**Background**

Suppliers of moulded car trim still glue many panels by hand. They want a gluing cell that arrives ready to run: a six-axis industrial robot with a hot-melt head, the glue supply, a panel conveyor and a cabinet for the glue controls. The robot's own controller is a separate cabinet that the buyer already has. Buyers order from a system integrator's catalogue. They expect to take the glue head off one day and use the same robot for heavy grippers.

**Goals**

- Carry 235 kg at the tool flange and reach 2.55 m from the foot's axis to the wrist centre. A gripper may hold its centre of mass 300 mm beyond the flange.
- Swing at least 150° either way about the foot, at 90°/s or more.
- Lay a bead on panels of 700 x 290 x 6 mm, within 2 mm of its line. The glue is at 190 °C and 3 Pa s, and flows at up to 3.5 cm³/s.
- Tack the leading 250 mm of a panel while the robot is busy elsewhere.
- Turn the tool at least 150° either way with the glue lines fitted.
- Let people load panels at a height between 700 and 800 mm.

**Constraints**

- 400 cells a year. This is a premium product: uptime comes before price.
- At most 2,300 kg in all, without the robot's controller.
- Supply of 400 V three-phase and air at 6 bar. The robot's mean draw is 2.7 kW.
- Tool flange to ISO 9409-1-160; concrete floor.
- The cell runs behind an interlocked fence. One stop halts robot, conveyor and glue. When power fails, the arm must stay up and keep its position count, and a person must be able to lower it.
- The maker builds heavy machinery and has its own foundry. Patterns are affordable, dies for single pieces are not. Two fitters assemble with a crane and a press.

## Design

**1. What the shoulder has to hold**

Reach sets the links: 320 mm from axis 1 to axis 2, a lower arm of 1,075 mm, then 200 mm up and 1,142.5 mm forward to the wrist centre. At the full lean of 85° that is 320 + 1,071 + 1,160 = 2,551 mm.

With the forearm level at that lean, the payload sits 2.41 m ahead of axis 2. It alone asks 235 x 9.81 x 2.41 = 5.6 kN m. With the links, the estimate is 11.9 kN m.

**2. Springs carry half the lean**

A 26 N m motor through 265:1 gives 5.8 kN m rated after losses, half of what is needed. There are three ways out:

- A drive of twice the size makes motor, reducer and frame heavier.
- A counterweight 0.6 m behind the axis needs 6,600 / (9.81 x 0.6) = 1,120 kg, which takes the cell to about 3 t.
- A spring balancer weighs an estimated 130 kg. It wins.

Three nested springs, 54 N/mm together, pull on a 220 mm lever. Their force rises from 18 kN upright to 31 kN at full lean. There the effective lever is 214 mm, so they give 31.1 x 0.214 = 6.6 kN m. The drive's worst share comes near 45°, at about 5.5 kN m.

The price is the wire. The outer spring reaches 1.13 x 8 x 14,800 x 260 / (π x 24³) = 800 MPa, so the bar must be peened and pre-set.

**3. A lower arm on one side**

An arm in the middle plane would stop the forearm from folding over backward. This one stands on the right, and the gear case behind the elbow passes beside it. It is a closed ductile-iron box, about 202 x 224 mm at mid-height with 8 mm walls. Even the whole 11.9 kN m would stress it to only 11.9 x 10⁶ / 444,000 = 27 MPa, and to about three times that at the rims of the harness's windows. The offset adds about 2 MPa of twist.

Motor 3 sits at the elbow. Its 27 kg cost axis 2 only 0.28 kN m, and a push rod from the shoulder would limit the fold.

**4. What each axis needs and gets**

| Axis | Needs | Gets, rated / peak |
|---|---|---|
| 1 | about 3,300 kg m² to swing | 4.4 / 11 kN m: 100°/s in about 0.5 s |
| 2 | 5.5 kN m | 5.8 / 14 kN m |
| 3 | about 4.8 kN m | 5.1 / 11 kN m |
| 4, 5 | 235 x 9.81 x 0.5 = 1.15 kN m | 1.32 / 2.9 kN m |
| 6 | payload up to 280 mm off its axis | 0.65 / 1.5 kN m |

Axes 1, 2, 3 and 6 use bought cycloidal reducers, whose own angular bearings carry the links. Axis 2 turns its motor at 15 x 265 = 3,975 rpm for 90°/s, just under its 4,000.

**5. A narrow wrist, paid for in play**

A motor in line with axis 5 would add 225 mm to one side of the wrist. Instead, three spur stages lie in a row in the right cheek, and the motor lies across the housing 309.5 mm behind the axis. The wrist stays 373 mm wide over its covers. Axis 4 uses the same gears, 110:1, and leaves a 50 mm bore for the lines.

The last wheel takes 1,320 / 0.106 = 12.5 kN at its teeth, so the gears are 16MnCr5, case-hardened and ground. Their play adds up to about six minutes of arc, more than a cycloidal reducer would have.

**6. Stops that give way first**

Axis 1 ends on a steel pin in a polyurethane sleeve, 300 mm from the axis. It bears the drive's peak, 11,000 / 0.3 = 37 kN. A crash at speed bends it, and it is renewed. Axes 2 and 3 end on polyurethane dampers in cast cradles.

**7. Hot glue over 14 m**

The melter's tank of molten glue can't be tilted, so it stands on a pedestal and feeds an 8 mm heated hose at 25 bar. At 3.5 cm³/s a smooth bore loses 128 x 3 x 14 x 3.5 x 10⁻⁶ / (π x 0.008⁴) = 1.46 x 10⁶ Pa, or 14.6 bar. A gear pump on the head then meters the bead, 2.4 cm³ a turn at up to 200 rpm. A relief valve holds its outlet to 25 + 15 = 40 bar.

The needle valve seats inside the heated manifold, just above the nozzle, so no cold stretch lies between them. Two 500 W cartridges heat the manifold. Two 6 mm mica washers keep it off the aluminium spine, and a rib makes that spine a T, some 20 times stiffer across the plate.

**8. Lines through six joints**

Cables and hoses rise through an 86 mm tube in axis 1. The harness climbs inside the lower arm; the hoses climb outside it, where they can be changed. Both make slack loops round the back of the elbow and enter the forearm from behind. From forearm to head, a 50 mm conduit carries the heated hose and the service line. It can't wind up freely, so soft limits hold axes 4 and 6 to half a turn each way while the head is on.

**9. Tacking without the robot**

A fixed gun beside the belt tacks the panel while the arm is away. The 440 mm belt shuttles forward 300 mm past the gun and backs again. The gun therefore reaches only the leading 300 mm.

**10. Power lost, arm still up**

Each of the arm's six motors has a spring-applied brake. On axis 2 it holds 40 x 265 = 10.6 kN m. Six guarded buttons on the base release the brakes one by one from 24 V, which can come from outside. A battery keeps the turn counts.

**Making, at 400 a year**

- Links, balancer housing, piston and rod eye: ductile iron, sand-cast, then machined; the hollow ones are cast round cores. Welded boxes would need much fitting round the hubs. The seats of gearboxes 2 and 3, of their motors and of the main bearings are ground.
- Gear, cable and motor covers: sand-cast A356, to save weight on the arm.
- Pins, journals and guides: turned steel.
- Base and board covers, pedestal and cabinet: laser-cut sheet, bent where needed; the boxes are welded.
- Conveyor and head: mostly aluminium, sawn, milled, turned or laser-cut; the bed under the belt is galvanised sheet.
- Pedestal walls, hoop, conveyor sides and wrist cable cover: edges broken by 0.4 mm before painting, since a sharp one can cut a hand. The long edges of the conveyor sides are rounded to 0.8 mm.
- Bought: motors, reducers, bearings, seals, pump, valves, melter, fixed gun and glue controller.

**Assembly and service**

1. Bolt the base with eight M24 screws to a 1,000 mm floor plate, which eight M20 anchors hold to the concrete. Add gearbox 1, frame and motor 1.
2. Add gearbox 2, lower arm and motor 2.
3. Build the upper arm on the bench and crane it on.
4. Build the wrist on the bench. Thread motor 6's lead while the tilt housing is empty. Screw the wrist to the forearm.
5. Draw in the harness and plug in the motors. Close the balancer in a press, then pin it to frame and arm. For service, a jack screw in its lid takes the springs' load off the eye pin.
6. Fit boards and connectors, fill with oil, calibrate on gauge holes and marks, and mount the head. Set up conveyor, pedestal with melter, and cabinet.

**Check against the brief**

- 235 kg at the flange: to be tested. By calculation about 5% is in hand on axes 2 and 3, which an error in the estimated masses could use up.
- Centre of mass 300 mm further out: missed for steady holding. Axis 2 needs 6.2 kN m and axis 3 about 5.5, both over their ratings and well under their peaks. Axis 3 must get a reducer of axis 2's size in a larger elbow; its 5.8 kN m leaves only 5%, to be checked with the new wrist's mass. Axis 2 needs a larger motor and reducer, to be worked out with the heavier elbow and wrist.
- Reach: met, 2,551 mm.
- Swing and speed: met, 170° and 100°/s.
- Bead within 2 mm: missed by calculation. The play of axes 4 and 5 can each move the nozzle 1.9 mm when the load reverses, 2.7 mm together. Cycloidal reducers with about one minute of play, or 1.9 / 6 = 0.3 mm each, must replace these gears, and axis 4's must keep the 50 mm bore; the wrist may grow wider, and the bead is still to be tested.
- 3.5 cm³/s at 190 °C: to be tested, since the hose's corrugations add loss.
- Tacked length: met, 300 mm.
- Tool turn with lines on: 180° by the soft limits; conduit wear to be tested.
- Panel size and loading height: met, 440 mm belt at 750 mm.
- Mass: met as drawn, 2,025 kg estimated. The larger drives, the larger elbow and the new gearing may add at most 2,300 - 2,025 = 275 kg.
- 400 V and 6 bar air: met, the drives and the glue controller take 400 V three-phase, and the glue valve 6 bar. Mean draw of 2.7 kW: to be tested.
- Tool flange: met, eleven M12 threads and a 12 mm pin hole on a 160 mm circle. Concrete floor: anchor holes provided; the anchors' hold is to be tested on the buyer's floor.
- One stop, holding, counting and release buttons: provided; the circuits are to be tested.
- Fence: not in the model yet. The belt's loading end is 2.06 m from axis 1, within the robot's reach, so the fence's line and a guarded loading place must be laid out before release.
- Lowering: missed with little on the flange. The springs then nearly balance axis 2, so it may have to be pushed down. Motor 2 must instead get a shaft end for a long ratchet handle, which turns it from beside the frame against its shut brake, 40 N m, so that no one stands under an arm with an open brake; the effort and the brake's wear are to be tested. The motor's plug sits where that end must come out; a new place for it is to be worked out with the larger motor.
- No dies: met only if the grooved sections for conveyor sides, legs and post come from stock. Two fitters: to be tested. Price: not costed.
- Uptime: not shown. The lives of reducers, gears and bearings must be worked out for the buyer's duty cycle.
- Also open: spring life, to be worked out for the wire's stress range of 310 to 340 MPa between upright and full lean, then tested.

To the buyer: the model that follows doesn't yet have the larger drives, the new gearing of axes 4 and 5, motor 2's hand drive or the fence with its guarded loading place. All four hold up the cell's release.

design.py (build123d, millimetres) builds the pieces and their assembly, and ends with product, the parts list, where each made piece names the folder of its shop programs. Its other words: bodies: what moves as one, the first standing still; joins: how the copies of a body hold; joints: a tree, each at 0 in the pose drawn; loops: pins that close a linkage; couples: gears, screws, belts and cables; springs: their two ends; cables: drawn only; order: each copy with the way it comes from, and how far; show: about six seconds of the product at work; stands: false if it is held, hung or bolted down; mounted: what a wall, door or bench holds; yearly: how many are made in a year; spec: the ratings, loads, sizes and flows of such a product; drives: what moves each axis; tools: tool points with their payload; tolerances: datums, sizes and fits that matter, by piece. Part 1 of 6:

FILE: design.py
"""Six-axis industrial robot, 235 kg at 2.55 m, with its glue head and gluing cell.

Each link is drawn in its own frame, as in the calibration pose: x forward, y to the robot's left, z up.
"""
import math
from bisect import bisect
from dataclasses import dataclass
from functools import cache
from itertools import accumulate

from build123d import *


def polar(radius, angle, centre=(0, 0)):
    return centre[0] + radius * math.cos(math.radians(angle)), centre[1] + radius * math.sin(math.radians(angle))


def ring(d, count, first=0, centre=(0, 0)):
    return [polar(d / 2, first + 360 * k / count, centre) for k in range(count)]


def grid(u, v, centre=(0, 0)):
    return [(centre[0] + a * u / 2, centre[1] + b * v / 2) for a, b in ((1, 1), (-1, 1), (-1, -1), (1, -1))]


def four_sides(side):
    return [(c * u - s * v, s * u + c * v) for c, s in ((1, 0), (0, 1), (-1, 0), (0, -1)) for u, v in side]


def around(points, r):
    return [(*p, r) for p in points]


def oblong(u, v, r, centre=(0, 0)):
    return around(grid(u - 2 * r, v - 2 * r, centre), r)


# ---- Axes
SHOULDER = (320, 780)  # axis 2: ahead of axis 1, above the foot
LOWER_ARM, ELBOW_RISE, FOREARM, WRIST = 1075, 200, 1142.5, 200
POSE = (6, -7.5, 23, 0, 74.5, 26)
# The robot's own ranges. While the glue head and its conduit are on, the controller's soft limits hold axes 4 and 6 to half a turn each way
RANGES = ((-170, 170), (-65, 85), (-180, 70), (-300, 300), (-120, 120), (-360, 360))
PAYLOAD = 235

# ---- Shop sizes
STOCK = 3  # left on cast faces that are machined
DRAFT = 1.5
LEAD_IN = 0.6
EDGE_BREAK = 0.4  # on the cut edges that a hand meets
SLIDE, PRESS = 0.04, 0.04  # off and on a shaft's diameter
SNUG = 0.02  # a light press: small bearing rings, diamond pins, and pinions in their motors; also the play of an h6 spigot
SHRINK = 0.08  # a wheel that is put on hot
EASY = 0.12  # more play in the registers that centre no gear, and whose screws carry the load
SEAL_LEAD = (2.75, 7.5)  # DIN 3760: the 20 degree lead-in of a shaft that enters a lip seal, on the radius and along it
GAUGE_D, MARK = 10, (4, 2)  # the calibration pose is found by a gauge pin on axes 2 and 3, and by drilled marks on axes 4 to 6
PITCH = {3: 0.5, 4: 0.7, 5: 0.8, 6: 1, 8: 1.25, 10: 1.5, 12: 1.75, 16: 2, 24: 3}
CLEAR = {3: 3.4, 4: 4.5, 5: 5.5, 6: 6.6, 8: 9, 10: 11, 12: 13.5, 16: 17.5, 24: 28}
CAP_HEAD = {3: (5.5, 2.5), 4: (7, 3), 5: (8.5, 4), 6: (10, 5), 8: (13, 6), 10: (16, 8), 12: (18, 10), 16: (24, 14)}  # ISO 4762: head, key
OIL_PORT, OIL_PITCH, OIL_SPOT = 16, 1.5, 24  # DIN 908 M16x1.5
COVER_SHEET = 3.04
HEX_HEAD = {8: (13, 5.3), 24: (36, 15)}  # ISO 4017: flats, height
CLINCH = {4: (5.4, 7.9), 5: (6.4, 8.7)}  # shank, body
FITTING = {20: (25, 27, 9, 26, 6), 40: (53, 46, 15, 50, 9.5), 63: (68, 50, 16, 75, 10)}  # glands and bulkheads: flats, height, thread length; the nut's flats and height


@dataclass(frozen=True)
class Gearbox:
    """A cycloidal reducer. z = 0 is the face that its case sits on; the carrier looks to +z."""
    flange: tuple  # diameter, thickness
    case_screws: tuple  # circle, count, thread, length
    spigot: tuple  # diameter, depth
    carrier: tuple  # diameter, height of its face
    link_screws: tuple  # circle, angles, thread, length
    dowel: float  # angle on the link screws' circle
    bore: float

    @property
    def case_holes(self):
        return ring(*self.case_screws[:2], 180 / self.case_screws[1])

    def link_holes(self, centre=(0, 0)):
        return [polar(self.link_screws[0] / 2, a, centre) for a in self.link_screws[1]]

    def dowel_hole(self, centre=(0, 0)):
        return [polar(self.link_screws[0] / 2, self.dowel, centre)]


@dataclass(frozen=True)
class Motor:
    """A servo motor. z = 0 is its flange face; the shaft points to -z."""
    square: float
    corners: float
    length: float
    flange: float
    screws: tuple  # circle, thread, length
    spigot: tuple  # diameter, depth
    nose: tuple  # the hollow shaft: diameter, length
    socket: tuple  # its bore for the pinion's shank: diameter, depth
    keeper: tuple  # the screw that draws the pinion in and keeps it: thread, length

    @property
    def keeper_seat(self):
        return self.nose[1] - self.socket[1] + self.keeper[1] - 1.5 * self.keeper[0]

    def holes(self, centre=(0, 0)):
        return ring(self.screws[0], 4, 45, centre)


# ---- Bought drives
GEARBOX_1 = Gearbox((520, 40), (488, 24, 12, 60), (456, 28), (410, 125), (364, (39, 50, 61, 72, 144, 156, *range(189, 311, 11)), 16, 80), 0, 150)
GEARBOX_2 = Gearbox((370, 40), (345, 32, 12, 60), (320, 45), (290, 72), (226, tuple(11.25 + 22.5 * k for k in range(16)), 16, 50), 0, 42)
GEARBOX_3 = Gearbox((296, 30), (272, 24, 10, 45), (244, 45), (220, 60), (176, tuple(range(20, 341, 20)), 12, 45), 0, 42)
GEARBOX_6 = Gearbox((172, 18), (157, 16, 6, 30), (140, 40), (120, 34), (70, tuple(range(40, 321, 40)), 10, 35), 0, 22)
PILOT = 5  # depth of a carrier in its link
DOWEL, COVER_DOWEL = (10, 24), (6, 16)
BIG_MOTOR = Motor(155, 205, 295, 20, (180, 12, 35), (130, 9), (36, 14), (22, 36), (8, 90))
WRIST_MOTOR = Motor(130, 165, 225, 14, (145, 8, 25), (110, 9), (26, 12), (16, 28), (6, 60))
SMALL_MOTOR = Motor(100, 130, 222, 12, (115, 6, 20), (80, 9), (20, 10), (12, 22), (4, 50))
SHANK_FLAT = 1.5

# ---- Floor plate and base
PLATE_D, PLATE_STOCK, PLATE_T = 1000, 76.2, 75.8
# The anchors belong to the foundation: countersunk screws M20 x 120, grade 10.9, in sleeves that are bonded in the floor
ANCHORS, ANCHOR_CLEAR, ANCHOR_HEAD = ring(920, 8, 22.5), 22, 40
FOOT_CIRCLE, FOOT_T, FOOT_R = 800, 50, 43
FOOT_BOLTS = [polar(FOOT_CIRCLE / 2, corner + side * 7.5) for corner in (45, 135, 225, 315) for side in (-1, 1)]
FOOT_DOWELS, FOOT_DOWEL = [polar(345, 45), polar(345, 225)], (20, 50)
BASE_BODY = around([polar(255, corner + side * 21) for corner in (45, 135, 225, 315) for side in (-1, 1)], 62)
BASE_SHOULDER, BASE_TOP, BASE_NECK_D, BASE_WALL, BASE_DECK = 178, 205, 536, 20, 152
BOX_REAR, BOX_L, BOX_W, BOX_H, BOX_WALL, BOX_FLOOR = -747, 250, 430, 165, 12, 16
BOX_MID = (BOX_REAR + 6 + BOX_L / 2, 0)
TUNNEL_W, TUNNEL_H = 220, 150
BOX_COVER = oblong(BOX_L - 12, BOX_W - 12, 28, BOX_MID)
BOX_COVER_SCREWS = grid(BOX_L - 44, BOX_W - 60, BOX_MID) + grid(BOX_L - 44, 0, BOX_MID)[:2]
PANEL_MID, PANEL_W, PANEL_H = (0, 82), 300, 130  # connector plate
PANEL_SCREWS = grid(PANEL_W - 22, PANEL_H - 22, PANEL_MID)
POWER_AT, POWER_FLANGE, POWER_CUTOUT, POWER_HOLES, POWER_DEPTH = (-66, 102), (113, 43), (86, 35), grid(103, 32), 16  # size 16 B
PANEL_PORTS = {"signal": (20, (-55, 55)), "drain": (20, (-105, 55)), "release": (20, (-5, 55)), "hoses": (63, (78, 82))}  # thread, place
BASE_EARTH, TOOTHED_WASHER = (-650, -150), (5.3, 10, 0.6)
STOP_R, STOP_D, STOP_TIP, STOP_SOCKET = 300, 42, 228, 58  # axis 1's stop pin bears the drive's peak torque; a crash at speed bends it, and it is renewed
TUBE_D, TUBE_BORE, TUBE_SEAT, TUBE_TOP = 100, 86, 96, 400

# ---- Frame
CARRIER_1 = BASE_TOP + GEARBOX_1.carrier[1]
FRAME_FOOT, FRAME_FLOOR, FRAME_D, FRAME_GRIP = CARRIER_1 - PILOT, 388, 490, 55
CENTRE_GEAR = (2.5, 18, 110)  # module, pinion, wheel
MOTOR_1_ANGLE, MOTOR_1_FACE = 105, 400
MOTOR_1_AT = polar(CENTRE_GEAR[0] * sum(CENTRE_GEAR[1:]) / 2, MOTOR_1_ANGLE)
GEAR_ROOM_TOP = 364
CHEEK_RIGHT, CHEEK_LEFT, CHEEK_R = -70, 75, 205
SEAT_2 = -40
CHEEK = [(100, 385, 25), (290, 385, 25), (362, 405, -40), (480, 555, 25), (*SHOULDER, CHEEK_R), (92, 630, 25)]
BOARD_POCKET = [(128, 445, 20), (272, 445, 20), (420, 535, 18), (*SHOULDER, -CHEEK_R), (124, 620, 20)]
CHEEK_CORES = [oblong(170, 90, 20, (198, 430)), [(122, 500, 20), (385, 522, 20), (462, 572, 18), (486, 655, 14), (*SHOULDER, -190), (126, 724, 11), (110, 650, 18)]]
OUTER_ARM_HOLLOW = [(-335, -377, 9), (-235, -352, 17)]  # from below
BOARD_COVER_SCREWS = [(106, 423), (284, 416), (448, 530), (300, 588), (106, 645), (95, 535)]
BOARD_GLAND = (335, 525)
TRUNNION, BALANCER_Y, TRUNNION_GAP, TRUNNION_LUG = (-330, 630), -190, 183, 42
LUG_R, LUG_ANGLE, LUG_D = 222, 48, 40  # the lower arm's stop lug, from the forward direction
DAMPER_D, DAMPER_H, OVERRUN_2 = 44, 32, 12.5
DAMPERS_2 = [polar(LUG_R, LUG_ANGLE - end - way * OVERRUN_2, SHOULDER) for end, way in zip(RANGES[1], (-1, 1))]
ABUTMENT_2 = (9, 26, -101)  # the cast cradle behind each damper: degrees further round, radius, face
ABUTMENTS_2 = [polar(LUG_R, LUG_ANGLE - end - way * (OVERRUN_2 + ABUTMENT_2[0]), SHOULDER) for end, way in zip(RANGES[1], (-1, 1))]
OIL_1, OIL_2 = [polar(125, 188)], [polar(128, a, SHOULDER) for a in (90, 270)]
STOP_SCREW = (STOP_R, FRAME_FOOT + 18)
FRAME_CLIP, CLIP, FRAME_CLAMP = (133, 780), (30, 27, 19), (-300, 535)  # the harness's clip: bore, reach, height; the hoses' clamp

# ---- Lower arm. Rows: height above axis 2, right face, left face, half depth
ARM_ROWS = [(-170, -335, -115, 170), (60, -338, -115, 159), (170, -333, -115, 130), (300, -330, -116, 117),
            (600, -340, -138, 112), (870, -345, -170, 112), (980, -342, -177, 128), (1221, -338, -178, 146)]
ARM_WALL, ARM_FULL = 8, 6
ARM_TOP = (0, LOWER_ARM)
CARRIER_2, HUB_2_FLOOR = SEAT_2 - GEARBOX_2.carrier[1], 26
SEAT_3 = -115
CARRIER_3, HUB_3_FLOOR = SEAT_3 - GEARBOX_3.carrier[1], 24
MOUTH_D, TOP_MOUTH = 306, [(*ARM_TOP, 112), (0, 960, 36)]
# Each hub is a thick-walled cup with a bead behind its mouth, and a bulkhead beside it closes the arm's box
CUP_R, CUP_FLARE, CUP_CORNER, MOUTH_BEAD, ARM_FILLET = (140, 131), 10, 20, 22, 5
BULKHEADS, BULKHEAD_T, CORE_WAY = [(-226, 162), (-258, 914)], 12, (110, 90, 40)  # middle, height; the core's way through each
ARM_WINDOWS, WINDOW_D, WINDOW_WALLS = [(-215, 350), (-250, 810)], 76, (-111.5, -108)  # for the harness
LEVER = 220
LEVER_ANGLE = math.degrees(math.atan2(TRUNNION[1] - SHOULDER[1], TRUNNION[0] - SHOULDER[0]))
EYE_AT, EAR_GAP, EAR_T, EAR_R = polar(LEVER, LEVER_ANGLE), 24, 30, 46
ELBOW_LUG_R, OVERRUN_3 = 185, 14.5
HOSE_CLAMPS, CLAMP_PAD = [(-10, 375), (-10, 835)], -353
ARM_PAD, ARM_PAD_FACE = oblong(50, 40, 6, (-191, 628)), 116  # on the front

# ---- Balancer, along z from its trunnions
CAN_D, CAN_WALL, CAN_REAR, CAN_FLANGE = 316, 10, -172, 356
CAN_FLOOR, CAN_NOSE = 348, 352  # the end lies behind the arm's hub, and is dished for the eye's neck
CAN_BAND = [(0, 215), (8, 221), (8, 245), (0, 251)]  # more on the diameter, and where
LID_T, LID_SCREWS = 15.88, ring(330, 8, 22.5)
PIN_D, PIN_BODY, PIN_FLANGE, PIN_CIRCLE = 40, 46, (80, 8), 63  # trunnion and eye pins
BOSS_FACE, BUSH_D, BUSH_L = 180, 44, 25
ROD_D, ROD_THREAD, ROD_PITCH, ROD_BUSH = 38.1, 24, 2, (44.45, 31.75)
ROD_ENDS, ROD_RELIEF, NUT_THREAD = (60, 34), (21, 5), 36  # the rod's own threads, for the piston's nut and the eye; DIN 76 relief
CASTLE_NUT, EYE_LOCK = (36, 19, 27, 5.5), 26  # DIN 935 M24x2: flats, hexagon, height, slot; the pin's depth in the eye
LOCK_PIN_D, LOCK_PIN_L, LOCK_PIN_WALL, LOCK_PIN_CHAMFER, LOCK_PIN_SLOT = 5, 40, 1, 1, 0.6  # ISO 8752
GUIDE_D, GUIDE_FLANGE, GUIDE_END, WIPER = 54, (62, 5), 168, (38, 48, 7)  # the rod runs in two bushes, far apart in a tube
PISTON_D = 287  # stands well clear of the cored bore
PISTON_Z, PISTON_BACK, PISTON_HUB, SPRING_STEPS = -155, -14, (22, 50), (0, 6, 12)  # with the arm upright
EYE_BEARING, EYE_R, EYE_W, EYE_NECK, EYE_PIN_TIP, EYE_SHOULDER = (35, 72, 28), 48, 38, 88, 32, 42  # BS2-2207-2RS; the pin's shoulder clears its seal
EYE_WASHER_D, EYE_WASHER_T = 62, 9.7  # lies in the eye's mouth, and backs the inner ring on the ear while the pin is pressed in
SPRINGS = {"Outer spring": (284, 24, 7), "Inner spring": (228, 19, 9.25), "Core spring": (182, 16, 11.5)}  # outside, wire, coils
# Together 54 N/mm: 18 kN with the arm upright and 31 kN at full lean. With the coils' curvature counted, that stroke
# takes the wire from about 470 to 800 MPa, a range of 310 to 340; a lean of 60 degrees takes 200. Each stays 50 short of solid
SPRING_FREE = dict(zip(SPRINGS, (820, 875, 835)))
EYE_REACH = math.dist(SHOULDER, TRUNNION) - LEVER  # trunnion to eye, with the arm upright

# ---- Gear trains of axes 4 and 5; heights count from the gear room's floor
# 110:1. At the rated 1320 N m the flanks bear 1100 MPa; at the peak of 2900 the roots bear 470
OUTPUT_STAGE, SECOND_STAGE, FIRST_STAGE = (4, 14, 53), (2.5, 14, 67), (1.5, 14, 85)  # module, pinion, wheel
STAGES = (OUTPUT_STAGE, SECOND_STAGE, FIRST_STAGE)
SHIFT = 0.4  # of the profile, in modules: outward on the pinions, inward on the wheels
BACKLASH = 0.1  # off each tooth ahead of gearbox 1, whose ratio divides the play
# Off each tooth of axes 4 and 5, in modules. The last mesh has 0.16 of play, of which centres, run-out and 20 K of heat take 0.09 at worst.
WRIST_BACKLASH = 0.02
OUTPUT_WHEEL, SECOND_WHEEL, FIRST_WHEEL = (3, 48), (50, 75), (4, 20)
WHEEL_HUB, WHEEL_RECESS = 9, 184  # the output wheel is recessed over its main bearing
GEAR_WALL, GEAR_SPLIT, GEAR_ROOF, GEAR_COVER, GEAR_RIM, COVER_GRIP = 25, 45, 77, 99, 16, 14
OUTPUT_SHAFT_BEARING, SECOND_SHAFT_BEARING = (25, 52, 15), (17, 40, 12)
SECOND_HUB, FIRST_HUB = (40, 12, 8, 5, 22), (22, 6, 6, 3.5, 14)  # seat; DIN 6885 key: width, height, depth in the shaft, length
WHEEL_BORE, WHEEL_SCREWS, WHEEL_DOWEL, WHEEL_SINK, WHEEL_PILOT = 60, ring(94, 12)[1:], ring(94, 12)[:1], 11, 8
MAIN_BEARING, FRONT_BEARING = (120, 165, 29), (150, 210, 38)
CAGE_OUT, MAIN_RELIEF, FRONT_RELIEF = 2.5, (154, 5), 196  # each cage stands out past its cup, into the shoulder's bore: diameter, depth
CABLE_BORE = 50
SHIMS = (150, 2)  # the pack that sets the taper bearings' preload: outside, thickness


def train(angles):
    """Centres of the output pinion, the second pinion and the motor."""
    centres = [(0, 0)]
    for (module, pinion, wheel), angle in zip(STAGES, angles):
        centres.append(polar(module * (pinion + wheel) / 2, angle, centres[-1]))
    return centres[1:]


# ---- Arm housing and forearm; the origin is on axis 4, above axis 3
ELBOW = (0, -ELBOW_RISE)
TRAIN_4_ANGLES, FLOOR_4 = (12, -30, -3), -147
TRAIN_4 = train(TRAIN_4_ANGLES)
CASE_4 = [(0, 0, 140), (*TRAIN_4[2], 92), (290, 40, 70), (115, 55, 105)]
CASE_4_SCREWS = [polar(r - GEAR_RIM / 2 - 1, a, (u, v)) for (u, v, r), angles in zip(CASE_4, ((115, 165, 215, 265), (280, 340), (45,), (85,))) for a in angles] + [(140, -121), (230, 121)]
CASE_4_DOWELS = [polar(131, 190), polar(83, 310, TRAIN_4[2])]
OIL_4 = [(160, -85), (70, 108)]
BARREL_D, BARREL_WALL, NOSE_D, NOSE = 226, 10, 256, 262
HUB_3_D, MOTOR_3_FACE = 302, 6
DAMPERS_3 = [polar(ELBOW_LUG_R, 270 + end + way * OVERRUN_3, ELBOW) for end, way in zip(RANGES[2], (-1, 1))]
ABUTMENT_3 = (11, 24, -165)
ABUTMENTS_3 = [polar(ELBOW_LUG_R, 270 + end + way * (OVERRUN_3 + ABUTMENT_3[0]), ELBOW) for end, way in zip(RANGES[2], (-1, 1))]
GAUGE_3 = (160, 279)  # radius and angle about axis 3
OIL_3 = [polar(98, a, ELBOW) for a in (0, 270)]
HOUSING_CLIP = (-91, -ELBOW_RISE - 35)
FRONT_SEAT = 204  # the front bearing's shoulder
FRONT_SEAL, REAR_SEAL, TILT_SEAL, JOURNAL_SEAL, TUBE_SEAL = (180, 210, 15), (60, 80, 8), (115, 140, 12), (135, 170, 12), (100, 120, 12)  # DIN 3760
SHAFT_D, SHAFT_NECK_D, WRIST_FLANGE_D, WRIST_FLANGE_T, WRIST_SPIGOT = 186, 168, 214, 18, 160
SHAFT_PAD, SHAFT_PAD_FACE, HOSE_EXIT = (372, 0), 101, 46
HOLDER_SCREWS = grid(76, 0, SHAFT_PAD)[:2]
WRIST_REAR = -480  # from the wrist centre
WRIST_SCREWS, WRIST_DOWEL = ring(191, 16, 11.25), [polar(95.5, 90)]

# ---- Wrist housing; the origin is the wrist centre
TRAIN_5_ANGLES, FLOOR_5 = (180, 180, 180), -115
TRAIN_5 = train(TRAIN_5_ANGLES)
CASE_5 = [(0, 0, 129), (-350, 0, 68)]
CASE_5_SCREWS = [polar(120, a) for a in (-90, -30, 30, 90)] + [(x, s * z) for x, z in ((-135, 98), (-265, 75), (-388, 45)) for s in (1, -1)]
CASE_5_DOWELS, OIL_5 = [(120, 0), (-409, 0)], [(-330, 22), (-75, -68)]
LEFT_CHEEK, LEFT_FACE, LEFT_COVER_H = [(0, 0, 110), (-150, 288, -200), (*TRAIN_5[2], 107), (-150, -288, -200)], 138, 18
LEFT_SCREWS = [polar(100, a) for a in (-70, 0, 70)] + [polar(98, a, TRAIN_5[2]) for a in (110, 180, 250)] + [(-150, 78), (-150, -78)]
LEFT_GRIP = 10
LEAD_WAY, LEAD_FLOOR = oblong(210, 110, 20, (-203, 0)), 104  # a pocket in the left cheek, where motor 6's own lead is coupled to the harness
COUPLING_AT, COUPLING_H, COUPLING_HOLES = (-178, 0), 30, grid(0, 48)[1:3]
FORK_GAP, FORK_BOSS, CROTCH, MOTOR_5_ROOM = 90, 76, -202, 178
# x, right, left, half height, fullness
WRIST_ROWS = [(-470, -103, 103, 103, 2), (-440, -108, 108, 101, 2.3), (-390, -130, 140, 101, 3), (-304, -148, 170, 103, 4), (-200, -148, 170, 98, 4), (-110, -148, 170, 90, 4)]
# x, middle, width, height, corner
WRIST_CORE = [(-454, 0, 146, 146, 70), (-432, 4, 178, 174, 74), (-385, 12, 194, 178, 58), (-290, 12, 194, 182, 38), (CROTCH - 11, 12, 194, 174, 38)]

# ---- Tilt housing and tool flange, along x from the wrist centre
TILT_SIDE, TILT_REAR, TILT_FACE, TILT_BOX, TILT_ROOM, JOURNAL_PILOT = 72, -72, 135, (134, 126), 108, 70
MOTOR_6_TOP = -146
CAP_SCREWS = grid(112, 104)
FLANGE_D, FLANGE_CIRCLE, FLANGE_RECESS, FLANGE_PIN = 200, 160, (100, 8), 12  # ISO 9409-1-160-11-M12
FLANGE_THREADS, FLANGE_DOWEL = ring(FLANGE_CIRCLE, 12)[1:], ring(FLANGE_CIRCLE, 12)[:1]
DISC_T = WRIST - TILT_FACE - GEARBOX_6.carrier[1] + PILOT

ADAPTER_SCREWS, TOOL_DOWEL = FLANGE_THREADS[::2], (FLANGE_PIN, 20)

# ---- Boards
BOARD_T, STANDOFF = 1.6, 12
MEASURING_BOARD, MEASURING_AT, BATTERY_AT = (140, 90), (195, 478), (150, 565)
BRAKE_BOARD, BUTTON_PITCH, BUTTON_ROW = (200, 70), 24, -18
BUTTONS = [((k - 2.5) * BUTTON_PITCH, BUTTON_ROW) for k in range(6)]
MEASURING_HOLES = grid(MEASURING_BOARD[0] - 10, MEASURING_BOARD[1] - 10)
BRAKE_HOLES = grid(BRAKE_BOARD[0] - 10, BRAKE_BOARD[1] - 10) + grid(0, BRAKE_BOARD[1] - 10)[1:3]
RESOLVER_SOCKETS, SIGNAL_SOCKET, BATTERY_SOCKET = [((k - 2.5) * 19, -37) for k in range(6)], (40, 37), (-45, 37)
BRAKE_INLET, RELEASE_INLET, PEG_SETBACK = (-BRAKE_BOARD[0] / 2, 9), (BRAKE_BOARD[0] / 2, 9), 4.6
SOCKET_PEGS = [(BRAKE_INLET[0] + PEG_SETBACK, BRAKE_INLET[1]), (RELEASE_INLET[0] - PEG_SETBACK, RELEASE_INLET[1]), *((x, BRAKE_BOARD[1] / 2 - PEG_SETBACK) for x, _ in BUTTONS)]
GUARD, GUARD_T, GUARD_WELL, GUARD_SCREWS = (180, 40), 9.53, 19, grid(164, 0, (0, BUTTON_ROW))[:2]  # each button lies in a well, below a sole or a tool
PLUG = (44, 28, 10, 11)  # the flat plug of motors 5 and 6, which lie under covers: length, width, depth in its socket, height above it
HOOD, HOOD_ENTRY = (60, 44, 30), (10, 15)  # the hood on the plugs of motors 1 to 4; its two cable entries: beside the middle, height

# ---- Glue head; the origin is the middle of the flange, z points into it
ADAPTER_D, ADAPTER_T, SPINE_T = 186, 16, 19.05
SPINE_SCREWS, SPINE_DOWELS = [(-58, 0), (40, 0), (62, 0)], [(-36, 0), (27, 0)]
RIB_X, RIB_H, RIB_END = 42, 44.45, -556  # a bar on the spine's back makes a T of it
RIB_SCREW, RIB_SCREWS = (RIB_X, 44), [(RIB_X, z) for z in (-60, -160, -400, -530)]
SPINE = [(-76, -ADAPTER_T), (78, -ADAPTER_T), (78, -560, 10), (44, -600, 10), (44, -690, 10), (-4, -690, 10), (-4, -600, 10), (28, -560, 10), (28, -142, 10), (-76, -48, 10)]
SPINE_WINDOWS = [[(-8, -32, 6), (20, -32, 6), (20, -106, 6), (-8, -80, 6)], [(-44, -30, 6), (-26, -30, 6), (-26, -66, 6), (-44, -48, 6)]]
PUMP_AT, BRACKET_Z, MANIFOLD_Z, HEAD_FRONT = (-50, -56), (-245, -285), (-590, -745), -102
BRACKET_SCREWS, MANIFOLD_SCREWS = [(RIB_X, -265), (64, -265)], [(20, -625), (20, -670)]
INSULATOR = (8.4, 30, 6)  # two of them keep the hot manifold off the spine
METER_SCREWS, PUMP_SCREWS = ring(100, 4, 45, PUMP_AT), grid(66, 66, PUMP_AT)
MANIFOLD_X, NOZZLE_AT, FILTER_SCREWS = (-126, 46), (20, -70), [(-86, -642), (-44, -690)]
GLUE_WAY, CROSS_WAY, WAYS_Z, PORT_SEAL = 8, 10, -620, (11, 2, 1.5)  # O-ring: bore, cord, depth of its seat
PUMP_INLET, PUMP_OUTLET = (-36, -48), (-36, NOZZLE_AT[1])  # both lie within the pump's screws
FILTER_PORT, PLUGGED_PORT, RELIEF_AT = (PUMP_INLET[1], WAYS_Z), (PUMP_OUTLET[1], WAYS_Z), (-56, WAYS_Z)
# The valve's stem reaches down through the hot manifold, and its needle seats just above the nozzle
VALVE_THREAD, VALVE_STEM, VALVE_FOOT, PORT_PITCH = (20, 13), (16, 138), 76, 1.5  # diameter, length
RELIEF_THREAD, RELIEF_NOSE, WAY_PLUG = (16, 12), (10, 48), (12, 8)  # diameter, length
HEATER, HEATER_AT, HEATER_SCREW, SENSOR_AT, HEAD_EARTH = (16, 80), (-106, -56), (-106, -76), (-108, -36), (20, -648)
LOWER_HEATER_AT, NOZZLE_FLANGE, NOZZLE_HOLES = (-8, -34), 8, [(-10, -15), (10, 15)]

# ---- Cell, in the product's frame
BELT_TOP, BELT_T, BELT_W, ROLLER_D, ROLLERS_X = 750, 2, 440, 60.3, (-1158, 552)
CROWN = (0.5, 90)  # the rollers taper at both ends, which keeps the belt in the middle
ROLLER_Z = BELT_TOP - BELT_T - ROLLER_D / 2
CONVEYOR_Y, RAIL_GAP, RAIL_T, RAIL_H = -1702, 450, 19.05, 63.5
RAIL_GROOVE = (6, 2)  # along both faces: width, depth
BLOCK_L, BLOCK_SCREWS, ROLLER_BEARING = 90, grid(0, 48)[1:3], (17, 35, 10)
TAKE_UP = 8  # the gap in which a jack bolt pushes each idler block out
RAIL_ENDS = (ROLLERS_X[0] + BLOCK_L, ROLLERS_X[1] - BLOCK_L - TAKE_UP)
LEG, LEGS_X, LEG_SCREWS, LEG_WASHER = 40, (-830, 280), (-16, 16), (8.4, 21, 4)
BED_T, BED_SCREWS = 1.9, [(x, 0) for x in (-1000, -550, -100, 350)]
CROSS_MEMBER, CROSS_X = (19.05, 50.8), (LEGS_X[0], LEGS_X[1] - 45)  # inside the belt's loop, at each pair of legs
CROSS_SCREWS = [[(x, z) for z in LEG_SCREWS] for x in CROSS_X]
COUNTERSUNK_HEAD = 17.92  # ISO 10642 M8
FLOOR_PIN, ANCHOR_HOLE = (8, 40), 11  # for a pin set in the floor under each leg, and for the M10 anchors of pedestal and cabinet
TORQUE_ARM, GUN_X, GUN_SCREWS = 210, 410, [(390, 0), (415, 0)]
GUN_AIM, GUN_PORT = 53, Plane((GUN_X + 75, 165, 44), z_dir=(0.7, -1, 0)).location  # its jet leans over to the workpiece's far edge; where its hose screws in
EYE_X, SENSOR_SCREWS = 205, [(155, 0), (180, 0)]
GEAR_MOTOR_SCREWS = [(ROLLERS_X[0] + TORQUE_ARM, z) for z in LEG_SCREWS]
WORKPIECE = [(-222, -1562), (-226, -1690), (-170, -1715), (-140, -1795), (-30, -1797), (15, -1846), (470, -1852), (446, -1660), (415, -1625), (465, -1582)]
WORKPIECE_SLOTS = [[(85, -1634), (228, -1634), (215, -1602)], [(245, -1640), (335, -1672), (330, -1768), (352, -1768), (368, -1672), (398, -1640), (255, -1608)],
                   [(140, -1742), (215, -1738), (245, -1778), (228, -1714)], [(-30, -1614), (12, -1614), (12, -1594), (-30, -1594)]]
WORKPIECE_T, PANEL_SHEET = 6, 1.9
PEDESTAL_AT, PEDESTAL = (1975, -650), (420, 700, 780)
PEDESTAL_FLOOR, PEDESTAL_FLANGE = 4.76, 90  # its floor stands out at the back, with two anchor holes
MELTER_SCREWS, LUG_T = [(182, -150), (182, 230)], 3
CABINET_AT, CABINET_D, CABINET_L, CABINET_FOOT = (1527, -2245), 600, 980, 85  # its near left corner
CABINET_TOP, TOWER_TOP, TOWER_L, DESK = 835, 1195, 320, (175, 100)
DOOR_MID, DOOR = (648, 460), (650, 660)
LATCHES, LATCH = grid(486, 0, (DOOR_MID[0], 742))[:2], (90, 36)
DOOR_SCREWS, VENT_AT, VENT = grid(DOOR[0] - 24, DOOR[1] - 24, DOOR_MID), (126, 460), 92
POST_AT, POST, HOOP_AT, HOOP_D = (372, 752), (100, 520), (336, 662), 380
POST_GROOVE, POST_WALL, POST_HOLES = (24, 6), 4, grid(80, 80)  # an extrusion with a groove in each face
HOOP_T, CROSS_BAR, CROSS_BAR_AT = 19.05, (50.8, 440), (292, 470)
SLIDER, SLIDERS_Y, SILL = (70, 40), (650, 890), (3.175, 41.275)  # two sliders on the cross bar; the strip along the foot of the front
CABINET_PORTS = {"conveyor": (20, (150, 260)), "gun": (20, (200, 240)), "air": (20, (260, 200)), "mains": (20, (340, 200)), "link": (20, (300, 140)),
                 "melter": (20, (420, 200)), "head": (40, (400, 300))}
OPERATORS, OPERATOR_D = {"stop": (300, 1020), "switch": (300, 900)}, 22  # emergency stop and main switch on the tower's end, in IEC 60947 holes
CONTROL_AT, CONTROL, CABINET_EARTH = (280, 560), (340, 300, 300), (340, 830)
CONTROL_SCREWS = grid(CONTROL[0] - 40, CONTROL[1] + 30, CONTROL_AT)


# ================================================================ Shapes that the pieces are built from
# An outline is a list of circles (u, v, r), counter-clockwise, with a belt round them; r < 0 is a hollow corner.
# (u, v) is (y, z) across X, (x, z) across Y and (x, y) across Z. A side is the way that a face looks, such as "-Y".

def across(axis, level):
    return {"X": Plane.YZ.offset(level), "Y": Plane.XZ.offset(-level), "Z": Plane.XY.offset(level)}[axis[-1]]


def sign(side):
    return -1 if side[0] == "-" else 1


def way(side):
    return Vector(*(sign(side) * (side[-1] == axis) for axis in "XYZ"))


def spots(side, level, points=((0, 0),)):
    """Places on a face, each with its z out of the face."""
    plane = across(side, level)
    return [Plane(plane.from_local_coords(p), plane.x_dir, way(side)).location for p in points]


def grown(outline, by):
    return [(u, v, r + by) for u, v, r in outline]


def belt(outline):
    if len(outline) == 1:
        return Wire.make_circle(outline[0][2], Plane(outline[0][:2]))
    runs = []
    for (u0, v0, r0), (u1, v1, r1) in zip(outline, outline[1:] + outline[:1]):
        a, b = Vector(u0, v0), Vector(u1, v1)
        along, lean = (b - a).normalized(), (r0 - r1) / (b - a).length
        out = along * lean + Vector(along.Y, -along.X) * math.sqrt(1 - lean ** 2)
        runs.append((a + out * r0, b + out * r1))
    return Wire([edge for (a, b), (c, _) in zip(runs, runs[1:] + runs[:1]) for edge in (Edge.make_line(a, b), Edge.make_tangent_arc(b, b - a, c))])


def stack(axis, *sections):
    """A solid with straight walls from section to section: (level, outline)."""
    return Solid.make_loft([across(axis, level) * belt(outline) for level, outline in sections], ruled=True)


def slab(axis, outline, start, end, draft=0, edge=0, root=0):
    """An outline drawn from start to end with draft, its far edge and its near one (root) rounded."""
    if draft:
        solid = stack(axis, (start, outline), (end, grown(outline, -abs(end - start) * math.tan(math.radians(draft)))))
    else:
        solid = Solid.extrude(across(axis, start) * Face(belt(outline)), way(axis) * (end - start))
    for level, radius in ((end, edge), (start, root)):
        if radius:
            solid = solid.fillet(radius, solid.edges().filter_by(lambda e: abs(e.center().dot(way(axis)) - level) < 1e-3))
    return solid


def rod(axis, d, start, end, at=(0, 0), **more):
    return slab(axis, [(*at, d / 2)], start, end, **more)


def prism(axis, corners, start, end):
    return Solid.extrude(across(axis, start) * outlined(corners), way(axis) * (end - start))


def block(x, y, z):
    return Solid.make_box(*(abs(b - a) for a, b in (x, y, z)), Plane((min(x), min(y), min(z))))


def outlined(corners):
    """A face through corners (u, v) or (u, v, radius)."""
    face = Face(Wire.make_polygon([c[:2] for c in corners]))
    for u, v, radius in (c for c in corners if len(c) == 3):
        face = face.fillet_2d(radius, [face.vertices().sort_by_distance((u, v, 0))[0]])
    return face


def turned(profile, axis="Z"):
    """A half section (diameter, level) or (diameter, level, radius), revolved."""
    half = Plane.XZ * outlined([(d / 2, *rest) for d, *rest in profile])
    return spots(axis, 0)[0] * Solid.revolve(half, 360, Axis.Z)


def stepped(outside, inside=(), edge=LEAD_IN, tapers=()):
    """The half section of a shaft or sleeve from its steps (diameter, from, to), with all outer corners chamfered.

    tapers: longer chamfers, as (outer step, 0 or 1 for its lower or upper end, on the radius, along the axis).
    """
    corners = [(d, z) for d, *ends in outside for z in ends]
    corners += [(d, z) for d, *ends in inside for z in ends][::-1] or [(0, corners[-1][1]), (0, corners[0][1])]
    longer = {corners[2 * step + end]: sizes for step, end, *sizes in tapers}
    profile = []
    for before, here, after in zip(corners[-1:] + corners, corners, corners[1:] + corners[:1]):
        a, b, c = (Vector(d / 2, z) for d, z in (before, here, after))
        radial, axial = longer.get(here, [min(edge, (a - b).length / 2, (c - b).length / 2)] * 2)
        broken = here[0] and (b - a).cross(c - b).Z > 0
        profile += [(2 * p.X, p.Y) for p in ([b + (q - b).normalized() * (radial if q.Y == b.Y else axial) for q in (a, c)] if broken else [b])]
    return profile


def blended(first, second, radius):
    """Two bodies joined with a fillet along their seam."""
    both = first.fuse(second)
    return both.fillet(radius, new_edges(first, second, combined=both))


def toothed(module, teeth, start, end, backlash, shift=0):
    """An involute spur gear about z, 20 degrees, with a tooth on +x."""
    pitch, pressure = module * teeth / 2, math.radians(20)
    base, root, tip = pitch * math.cos(pressure), pitch - (1.25 - shift) * module, pitch + (1 + shift) * module
    thick = module * (math.pi / 2 + 2 * shift * math.tan(pressure)) - backlash

    def half(r):
        roll = math.acos(min(base / r, 1))
        return math.degrees(thick / (2 * pitch) + math.tan(pressure) - pressure - math.tan(roll) + roll)

    foot = max(base, root)
    radii, edges = (foot, foot + 0.4 * (tip - foot), tip), []
    for k in range(teeth):
        middle = 360 * k / teeth
        rising, falling = ([polar(r, middle + s * half(r)) for r in radii] for s in (-1, 1))
        gap = [polar(root, middle + half(root)), polar(root, middle + 360 / teeth - half(root))]
        edges += [Edge.make_line(polar(root, middle - half(root)), rising[0])] if foot > root else []
        edges += [Edge.make_three_point_arc(*rising), Edge.make_line(rising[2], falling[2]), Edge.make_three_point_arc(*falling[::-1])]
        edges += [Edge.make_line(falling[0], gap[0])] if foot > root else []
        edges.append(Edge.make_line(*gap))
    return Solid.extrude(Pos(Z=start) * Face(Wire(edges)), (0, 0, end - start))


def hexagon(flats, start, end, at=(0, 0)):
    return prism("Z", ring(flats / math.cos(math.radians(30)), 6, 0, at), start, end)


def full_section(x, y0, y1, high, n):
    """A rounded section across x, drafted both ways from z = 0. n: 2 is an ellipse, 6 nearly square."""
    y, half, edges, count = (y0 + y1) / 2, (y1 - y0) / 2, [], 20
    lean = math.tan(math.radians(DRAFT)) * high
    turns = [k * math.pi / 400 for k in range(401)]
    rise = [math.sin(t) ** (2 / n) if 0 < k < 400 else 0 for k, t in enumerate(turns)]
    for top in (high, -high):
        fine = [Vector(x, y + (half - lean * r) * math.copysign(abs(math.cos(t)) ** (2 / n), math.cos(t)), top * r) for t, r in zip(turns, rise)]
        run = [0, *accumulate((b - a).length for a, b in zip(fine, fine[1:]))]
        marks = [(bisect(run, s) - 1, s) for s in (run[-1] * k / count for k in range(1, count))]
        points = [fine[0], *(fine[i] + (fine[i + 1] - fine[i]) * ((s - run[i]) / (run[i + 1] - run[i])) for i, s in marks), fine[-1]]
        ends = [Vector(0, -lean, s * top).normalized() * (run[-1] / count) for s in (1, -1)]
        edges.append(Edge.make_spline(points, ends, parameters=list(range(count + 1)), scale=False))
    return Wire(edges)


def flowing(rows, at=Plane.XY, count=24):
    """A smooth body along x through rows (x, y0, y1, half height, n), lofted at even steps that never overshoot them."""
    steps = [math.hypot(b[0] - a[0], max(abs(v - u) for u, v in zip(a[1:4], b[1:4]))) for a, b in zip(rows, rows[1:])]
    rates = [[(v - u) / h for u, v in zip(a, b)] for a, b, h in zip(rows, rows[1:], steps)]
    slopes = [rates[0], *([2 * p * q / (p + q) if p * q > 0 else 0 for p, q in zip(a, b)] for a, b in zip(rates, rates[1:])), rates[-1]]
    starts, sections = [0, *accumulate(steps)], []
    for i in range(count):
        s = i * starts[-1] / (count - 1)
        k = min(bisect(starts, s), len(steps)) - 1
        t, h = (s - starts[k]) / steps[k], steps[k]
        row = [(1 + 2 * t) * (1 - t) ** 2 * a + t * (1 - t) ** 2 * h * p + t * t * (3 - 2 * t) * b + t * t * (t - 1) * h * q
               for a, b, p, q in zip(rows[k], rows[k + 1], slopes[k], slopes[k + 1])]
        sections.append(at * full_section(*row))
    return Solid.make_loft(sections)


# ================================================================ Machined features
@dataclass
class Flat:
    """A face or pocket floor, milled within an outline. broken: a hand meets the face's rim, which is chamfered."""
    name: str
    side: str
    level: float
    outline: list
    over: float = STOCK + 1
    broken: bool = False

    def tools(self):
        return [slab(self.side[1], self.outline, self.level, self.level + sign(self.side) * self.over)]


@dataclass
class Seat:
    """Round seats with a flat floor and a lead-in."""
    name: str
    side: str
    level: float
    points: list
    d: float
    depth: float
    lead: float = LEAD_IN
    ground: bool = False

    def tools(self):
        mouth = [(self.d, -self.lead)] * bool(self.lead) + [(self.d + 2 * self.lead, 0)]
        tool = turned([(0, -self.depth), (self.d, -self.depth), *mouth, (0, 0)])
        return [place * tool for place in spots(self.side, self.level, self.points)]


@dataclass
class Drilled:
    """Drilled holes. sink: (diameter, height) of a counterbore or spot face above the level."""
    name: str
    side: str
    level: float
    points: list
    d: float
    depth: float
    sink: tuple = ()
    point = 140

    @property
    def drill(self):
        return self.d, self.depth

    def tools(self):
        d, depth = self.drill
        profile = [(0, -depth - d / 2 * math.tan(math.radians(90 - self.point / 2))), (d, -depth)]
        profile += [(d, -self.depth), (self.d, -self.depth)] * (d != self.d) + [(self.d, 0)]
        profile += [(self.sink[0], 0), self.sink, (0, self.sink[1])] if self.sink else [(0, 0)]
        tool = turned(dict.fromkeys(profile))
        return [place * tool for place in spots(self.side, self.level, self.points)]


@dataclass
class Tapped(Drilled):
    fine: float = 0

    @property
    def pitch(self):
        return self.fine or PITCH[self.d]

    @property
    def drill(self):
        return round(self.d - self.pitch + 0.01, 1), math.ceil(self.depth + 2 * self.pitch)


class Reamed(Drilled):
    beyond = 2

    @property
    def drill(self):
        return self.d - (0.2 if self.d <= 13 else 0.5), self.depth + self.beyond


class JigReamed(Reamed):
    """Reamed to the depth of a jobber drill."""
    point, beyond = 118, 0


class Spotfaced(Drilled):
    """Seats for screw heads, sunk this deep down to the level."""

    def tools(self):
        return [place * Solid.make_cylinder(self.d / 2, self.depth) for place in spots(self.side, self.level, self.points)]


@dataclass
class Countersunk(Drilled):
    head: float = 0

    def tools(self):
        tool = turned([(0, -self.depth), (self.d, -self.depth), (self.d, (self.d - self.head) / 2), (self.head, 0), (0, 0)])
        return [place * tool for place in spots(self.side, self.level, self.points)]


def cut(*tools):
    add(list(tools), mode=Mode.SUBTRACT)


def machine(features):
    for feature in features:
        cut(*feature.tools())


def rims(piece, axis, *levels):
    """The outer edges of a piece's faces at these levels."""
    return [edge for face in piece.faces().filter_by(across(axis, 0)) for level in levels if abs(face.center().dot(way(axis[-1])) - level) < 1e-3 for edge in face.outer_wire().edges()]


def motor_seat(name, motor, side, level, at, through, ground=False):
    """Spigot seat, the way for the pinion (diameter, depth) and four threads."""
    _, thread, length = motor.screws
    return [Seat(f"{name} spigot", side, level, [at], motor.spigot[0], motor.spigot[1] + 1, ground=ground),
            Seat(f"{name} pinion way", side, level, [at], *through, lead=0),
            Tapped(f"{name} threads", side, level, motor.holes(at), thread, length - motor.flange + 3)]


def case_seat(name, box, side, level, at=(0, 0), ground=False):
    # where the motor carries the input gear, both seats are ground in line: they are too wide for the boring head
    _, _, thread, length = box.case_screws
    return [Seat(f"{name} spigot", side, level, [at], box.spigot[0] + (0 if ground else EASY), box.spigot[1] + 2, ground=ground),
            Tapped(f"{name} threads", side, level, [(u + at[0], v + at[1]) for u, v in box.case_holes], thread, length - box.flange[1] + 3)]


def carrier_seat(name, box, side, level, at, floor, sink):
    """A link's register on a reducer's carrier at level, with the dowel and the screws through its floor."""
    back = ("+" if sign(side) < 0 else "-") + side[1]
    return [Seat(f"{name} register", side, level + sign(side) * PILOT, [at], box.carrier[0] + EASY, PILOT),
            Reamed(f"{name} dowel", side, level, box.dowel_hole(at), DOWEL[0], DOWEL[1] / 2 + 1),
            Drilled(f"{name} screw holes", back, level - sign(side) * floor, box.link_holes(at), CLEAR[box.link_screws[2]], floor + 1, sink)]


def damper_seats(level, points, top):
    """Each damper lies in a bored cradle, which takes the lug's blow; its screw only keeps it there."""
    return [*(Seat("Damper cradle", "-Y", top, [at], DAMPER_D + 0.1, level - top, lead=0) for at in points), Tapped("Damper threads", "-Y", level, points, 12, 25)]


def oil_ports(side, level, points, wall, over=STOCK + 2):
    return Tapped("Oil ports", side, level, points, OIL_PORT, wall + 3, (OIL_SPOT, over), OIL_PITCH)


def gear_seats(side, level, centres, play=0):
    """Seats of the two pinion shafts; where the outer ring bears on the floor, the floor is relieved under the inner ring."""
    shafts = (("Output pinion", centres[:1], OUTPUT_SHAFT_BEARING), ("Second pinion", centres[1:2], SECOND_SHAFT_BEARING))
    return [*(Seat(f"{name} bearing", side, level, at, d - SNUG, width + play) for name, at, (_, d, width) in shafts),
            *(Spotfaced(f"{name} relief", side, level - sign(side) * (width + 1), at, d - 6, 1) for name, at, (_, d, width) in shafts if not play)]


# ================================================================ Base
def make_floor_plate():
    with BuildPart() as plate:
        Cylinder(PLATE_D / 2, PLATE_T, align=(Align.CENTER, Align.CENTER, Align.MAX))
        chamfer(rims(plate, "Z", -PLATE_T, 0), EDGE_BREAK)
        machine(PLATE_CUTS)
    return plate.part


PLATE_CUTS = [Tapped("Foot threads", "+Z", 0, FOOT_BOLTS, 24, 52), JigReamed("Locators", "+Z", 0, FOOT_DOWELS, FOOT_DOWEL[0], FOOT_DOWEL[1] / 2),
              Countersunk("Anchor holes", "+Z", 0, ANCHORS, ANCHOR_CLEAR, PLATE_T + 1, head=ANCHOR_HEAD)]


@cache
def base_room():
    with BuildPart() as room:
        add(slab("Z", grown(BASE_BODY, -BASE_WALL), -10, BASE_DECK, 4, 14))
        add(slab("X", oblong(TUNNEL_W - 2 * BOX_WALL - 6, TUNNEL_H - 2 * BOX_WALL - 12, 16, (0, TUNNEL_H / 2 + 2)), BOX_MID[0], -200))
        add(slab("Z", oblong(BOX_L - 2 * BOX_WALL, BOX_W - 2 * BOX_WALL, 24, BOX_MID), BOX_FLOOR, BOX_H - 20, DRAFT, 6, 6))
        add(slab("Z", grown(BOX_COVER, -26), BOX_H - 40, BOX_H + 20))
        add(slab("X", oblong(PANEL_W - 44, PANEL_H - 40, 12, PANEL_MID), BOX_REAR - 20, BOX_REAR + 50))
    return room.part

@cache
def base_casting():
    waists = [(*polar(700, a), -400) for a in (90, 180, 270, 0)]
    foot = [c for k in range(4) for c in (*around(FOOT_BOLTS[2 * k:2 * k + 2], FOOT_R), waists[k])]
    with BuildPart() as base:
        add(blended(slab("Z", BASE_BODY, -STOCK, BASE_SHOULDER, 4, 10), rod("Z", BASE_NECK_D, BASE_DECK, BASE_TOP + STOCK, draft=DRAFT), 3))
        add(slab("Z", foot, -STOCK, FOOT_T + 2, DRAFT, 5))
        with PolarLocations(0, 4, 45):  # two ribs flank each pair of foot bolts
            add([stack("Z", (FOOT_T - 8, oblong(110, 22, 8, (330, v))), (BASE_SHOULDER - 12, oblong(26, 16, 6, (284, v)))) for v in (-89, 89)])
        with PolarLocations(0, 16, 11.25):  # gussets round the neck
            add(stack("Z", (BASE_SHOULDER - 22, oblong(36, 24, 8, (264, 0))), (BASE_TOP - 3, oblong(22, 18, 6, (262, 0)))))
        add(stack("Z", (-STOCK, oblong(100, 36, 10, (310, 0))), (110, oblong(92, 30, 9, (308, 0))), (BASE_TOP - 2, oblong(36, 24, 8, (280, 0)))))  # zero mark, under the stop pin
        add(slab("Z", oblong(320, TUNNEL_W, 20, (-390, 0)), 6, TUNNEL_H, DRAFT, 14))
        add(stack("Z", (TUNNEL_H - 8, oblong(100, 44, 10, (-STOP_R - 15, 0))), (STOP_TIP + 40, oblong(50, 36, 10, (-STOP_R - 4, 0)))))  # stop lug
        add(slab("Z", oblong(BOX_L, BOX_W, 34, BOX_MID), 4, BOX_H + STOCK, DRAFT))
        add(slab("X", oblong(PANEL_W + 6, PANEL_H + 6, 12, PANEL_MID), BOX_REAR + 16, BOX_REAR))
        cut(base_room(), rod("Z", GEARBOX_1.spigot[0] - 2 * STOCK, BASE_TOP + 10, BASE_DECK + 20, draft=2, edge=3))
        add(rod("Z", TUBE_SEAT + 44, BASE_DECK + 10, BASE_DECK + 22 + STOCK, draft=5))
        cut(rod("Z", TUBE_SEAT - 2 * STOCK, BASE_TOP, BASE_DECK - 5, draft=2))
    return base.part


TUBE_FOOT = BASE_DECK + 22
OIL_DRAIN_1 = [polar(150, 210)]
BASE_CUTS = [
    Flat("Sole", "-Z", 0, oblong(728, 728, 80)),
    Reamed("Locators", "-Z", 0, FOOT_DOWELS, FOOT_DOWEL[0], FOOT_T + 3),
    oil_ports("-Z", BASE_DECK + 1, OIL_DRAIN_1, 20),
    Flat("Gearbox face", "+Z", BASE_TOP, [(0, 0, BASE_NECK_D / 2 + 2)]),
    Flat("Cover face", "+Z", BOX_H, grown(BOX_COVER, 14)),
    *case_seat("Gearbox 1", GEARBOX_1, "+Z", BASE_TOP),
    Flat("Tube boss", "+Z", TUBE_FOOT, [(0, 0, TUBE_SEAT / 2 + 26)]),
    Seat("Tube seat", "+Z", TUBE_FOOT, [(0, 0)], TUBE_SEAT, 24),
    Drilled("Foot holes", "-Z", 0, FOOT_BOLTS, CLEAR[24], FOOT_T + 4),
    Spotfaced("Foot washers", "+Z", FOOT_T, FOOT_BOLTS, 48, 4),
    Tapped("Cover threads", "+Z", BOX_H, BOX_COVER_SCREWS, 6, 12)]
BASE_JIG_CUTS = [Tapped("Connector plate threads", "-X", BOX_REAR, PANEL_SCREWS, 6, 12), Tapped("Earth thread", "+Z", BOX_FLOOR, [BASE_EARTH], 5, BOX_WALL + 2)]


def make_base():
    with BuildPart() as base:
        add(base_casting())
        machine(BASE_CUTS + BASE_JIG_CUTS)
    return base.part


# ================================================================ Frame
TRUNNION_FACES = {side: BALANCER_Y + sign(side) * (TRUNNION_GAP + TRUNNION_LUG) for side in ("-Y", "+Y")}
STOP_BOSS, CHEEK_SKIN, LUG_SKIN = 40, CHEEK_LEFT - 4, TRUNNION_FACES["+Y"] - 2
GAUGE_2 = polar(LUG_R, LUG_ANGLE, SHOULDER)


def cheek_ear(at, r, root):
    return [(*at, r), ((3 * at[0] + SHOULDER[0]) / 4, (3 * at[1] + SHOULDER[1]) / 4, root)]


def cheek_rooms():
    return slab("Y", BOARD_POCKET, CHEEK_LEFT + 10, CHEEK_RIGHT + 20, edge=10) + [slab("Y", core, CHEEK_LEFT - 22, CHEEK_RIGHT + 38, edge=8, root=8) for core in CHEEK_CORES]


@cache
def frame_casting():
    right, left = BALANCER_Y - TRUNNION_GAP, BALANCER_Y + TRUNNION_GAP
    with BuildPart() as bowl:  # flares out on the right, and carries the balancer's outer arm
        add(turned([(0, 345), (FRAME_D - 24, 345), (670, 440, 30), (670, 500), (0, 500)]))
        cut(block((-400, 400), (20, 400), (300, 520)), prism("Y", [(-400, 510), (400, 385), (400, 520), (-400, 520)], -400, 400))
        add(Solid.make_loft([across("X", x) * belt(oblong(w, h, 22, (y, z))) for x, y, z, w, h in (
            (-392, -383, 500, 52, 76), (-320, -368, 505, 84, 112), (-230, -335, 495, 130, 118), (-130, -290, 470, 110, 92), (-20, -265, 425, 60, 48))]))
        for angle in (-8, 14, 34):  # the balancer's swing
            cut(Pos(TRUNNION[0], BALANCER_Y, TRUNNION[1]) * Rot(Y=-angle) * rod("X", CAN_D + 20 - angle / 4, -200, 300))
        cut(turned([(0, FRAME_FLOOR - 4), (404, FRAME_FLOOR - 4), (600, 455), (640, 560), (0, 560)]))
    with BuildPart() as frame:
        foot = rod("Z", FRAME_D, FRAME_FOOT - STOCK, FRAME_FLOOR, edge=8)
        add(blended(foot, slab("Y", CHEEK, CHEEK_RIGHT, CHEEK_SKIN, edge=12, root=10), 6))
        add(blended(foot, stack("Z", (FRAME_FLOOR - 5, [(12, -28, 98)]), (470, [(0, 0, 66)])), 12))  # the harness comes up through this funnel
        add(bowl.part)
        add(slab("Y", [(*TRUNNION, 56), (-362, 505, 34), (-262, 520, 34)], right, right - TRUNNION_LUG + 2, edge=8, root=4))
        add(slab("Y", [(*TRUNNION, 56), (-345, 490, 30), (-218, 362, 20), (-165, 385, 15)], left, LUG_SKIN, edge=8, root=4))
        for side, face in TRUNNION_FACES.items():
            add(rod("Y", PIN_FLANGE[0] + 8, face - sign(side) * 10, face + sign(side) * STOCK, TRUNNION))
        add(slab("Z", [(215, 0, STOP_BOSS + 2), (STOP_R, 0, STOP_BOSS + 2)], FRAME_FOOT - STOCK, FRAME_FOOT + STOP_SOCKET + 14, edge=8))
        add([slab("Y", cheek_ear(at, 28, 46), CHEEK_RIGHT, 10, edge=12) for at in DAMPERS_2])
        add(slab("Y", cheek_ear(ABUTMENTS_2[0], 29, 46), CHEEK_RIGHT, 0, edge=12))
        add([rod("Y", 2 * ABUTMENT_2[1], CHEEK_RIGHT + 12, ABUTMENT_2[2], at, edge=4) for at in ABUTMENTS_2])
        add(slab("Y", [(*ABUTMENTS_2[1], 12), (255, 404, 12)], CHEEK_RIGHT + 5, ABUTMENT_2[2] + 6, 8, 6))  # rib from the front stop down to the bowl
        add(slab("Y", cheek_ear(GAUGE_2, 14, 22), CHEEK_RIGHT + 1, CHEEK_RIGHT + 26, edge=5))
        add(slab("Y", grown(BOARD_POCKET, 19), CHEEK_LEFT - 20, CHEEK_LEFT + STOCK))
        add(slab("Y", oblong(BIG_MOTOR.square + 8, BIG_MOTOR.square + 8, 16, SHOULDER), CHEEK_LEFT - 20, CHEEK_LEFT + STOCK))
        add(slab("Z", oblong(BIG_MOTOR.square + 2, BIG_MOTOR.square + 2, 16, MOTOR_1_AT), FRAME_FLOOR - 22, MOTOR_1_FACE + STOCK))
        cut(rod("Z", TUBE_D + 8, FRAME_FOOT, 480), cheek_rooms())
        cut(slab("Z", OUTER_ARM_HOLLOW, 410, 522, edge=6))
        cut(rod("Z", GEARBOX_1.carrier[0] - 2 * STOCK, FRAME_FOOT - 10, CARRIER_1 - STOCK))
        cut(slab("Z", [(0, 0, 148), (*MOTOR_1_AT, 33)], FRAME_FOOT - 10, GEAR_ROOM_TOP, edge=4))
        cut(Pos(SHOULDER[0], 0, SHOULDER[1]) * turned([(0, -90), (366, -90), (366, SEAT_2 - STOCK), (314, SEAT_2 - STOCK), (314, 12), (290, 40, 10), (0, 40)], "Y"))
    return frame.part
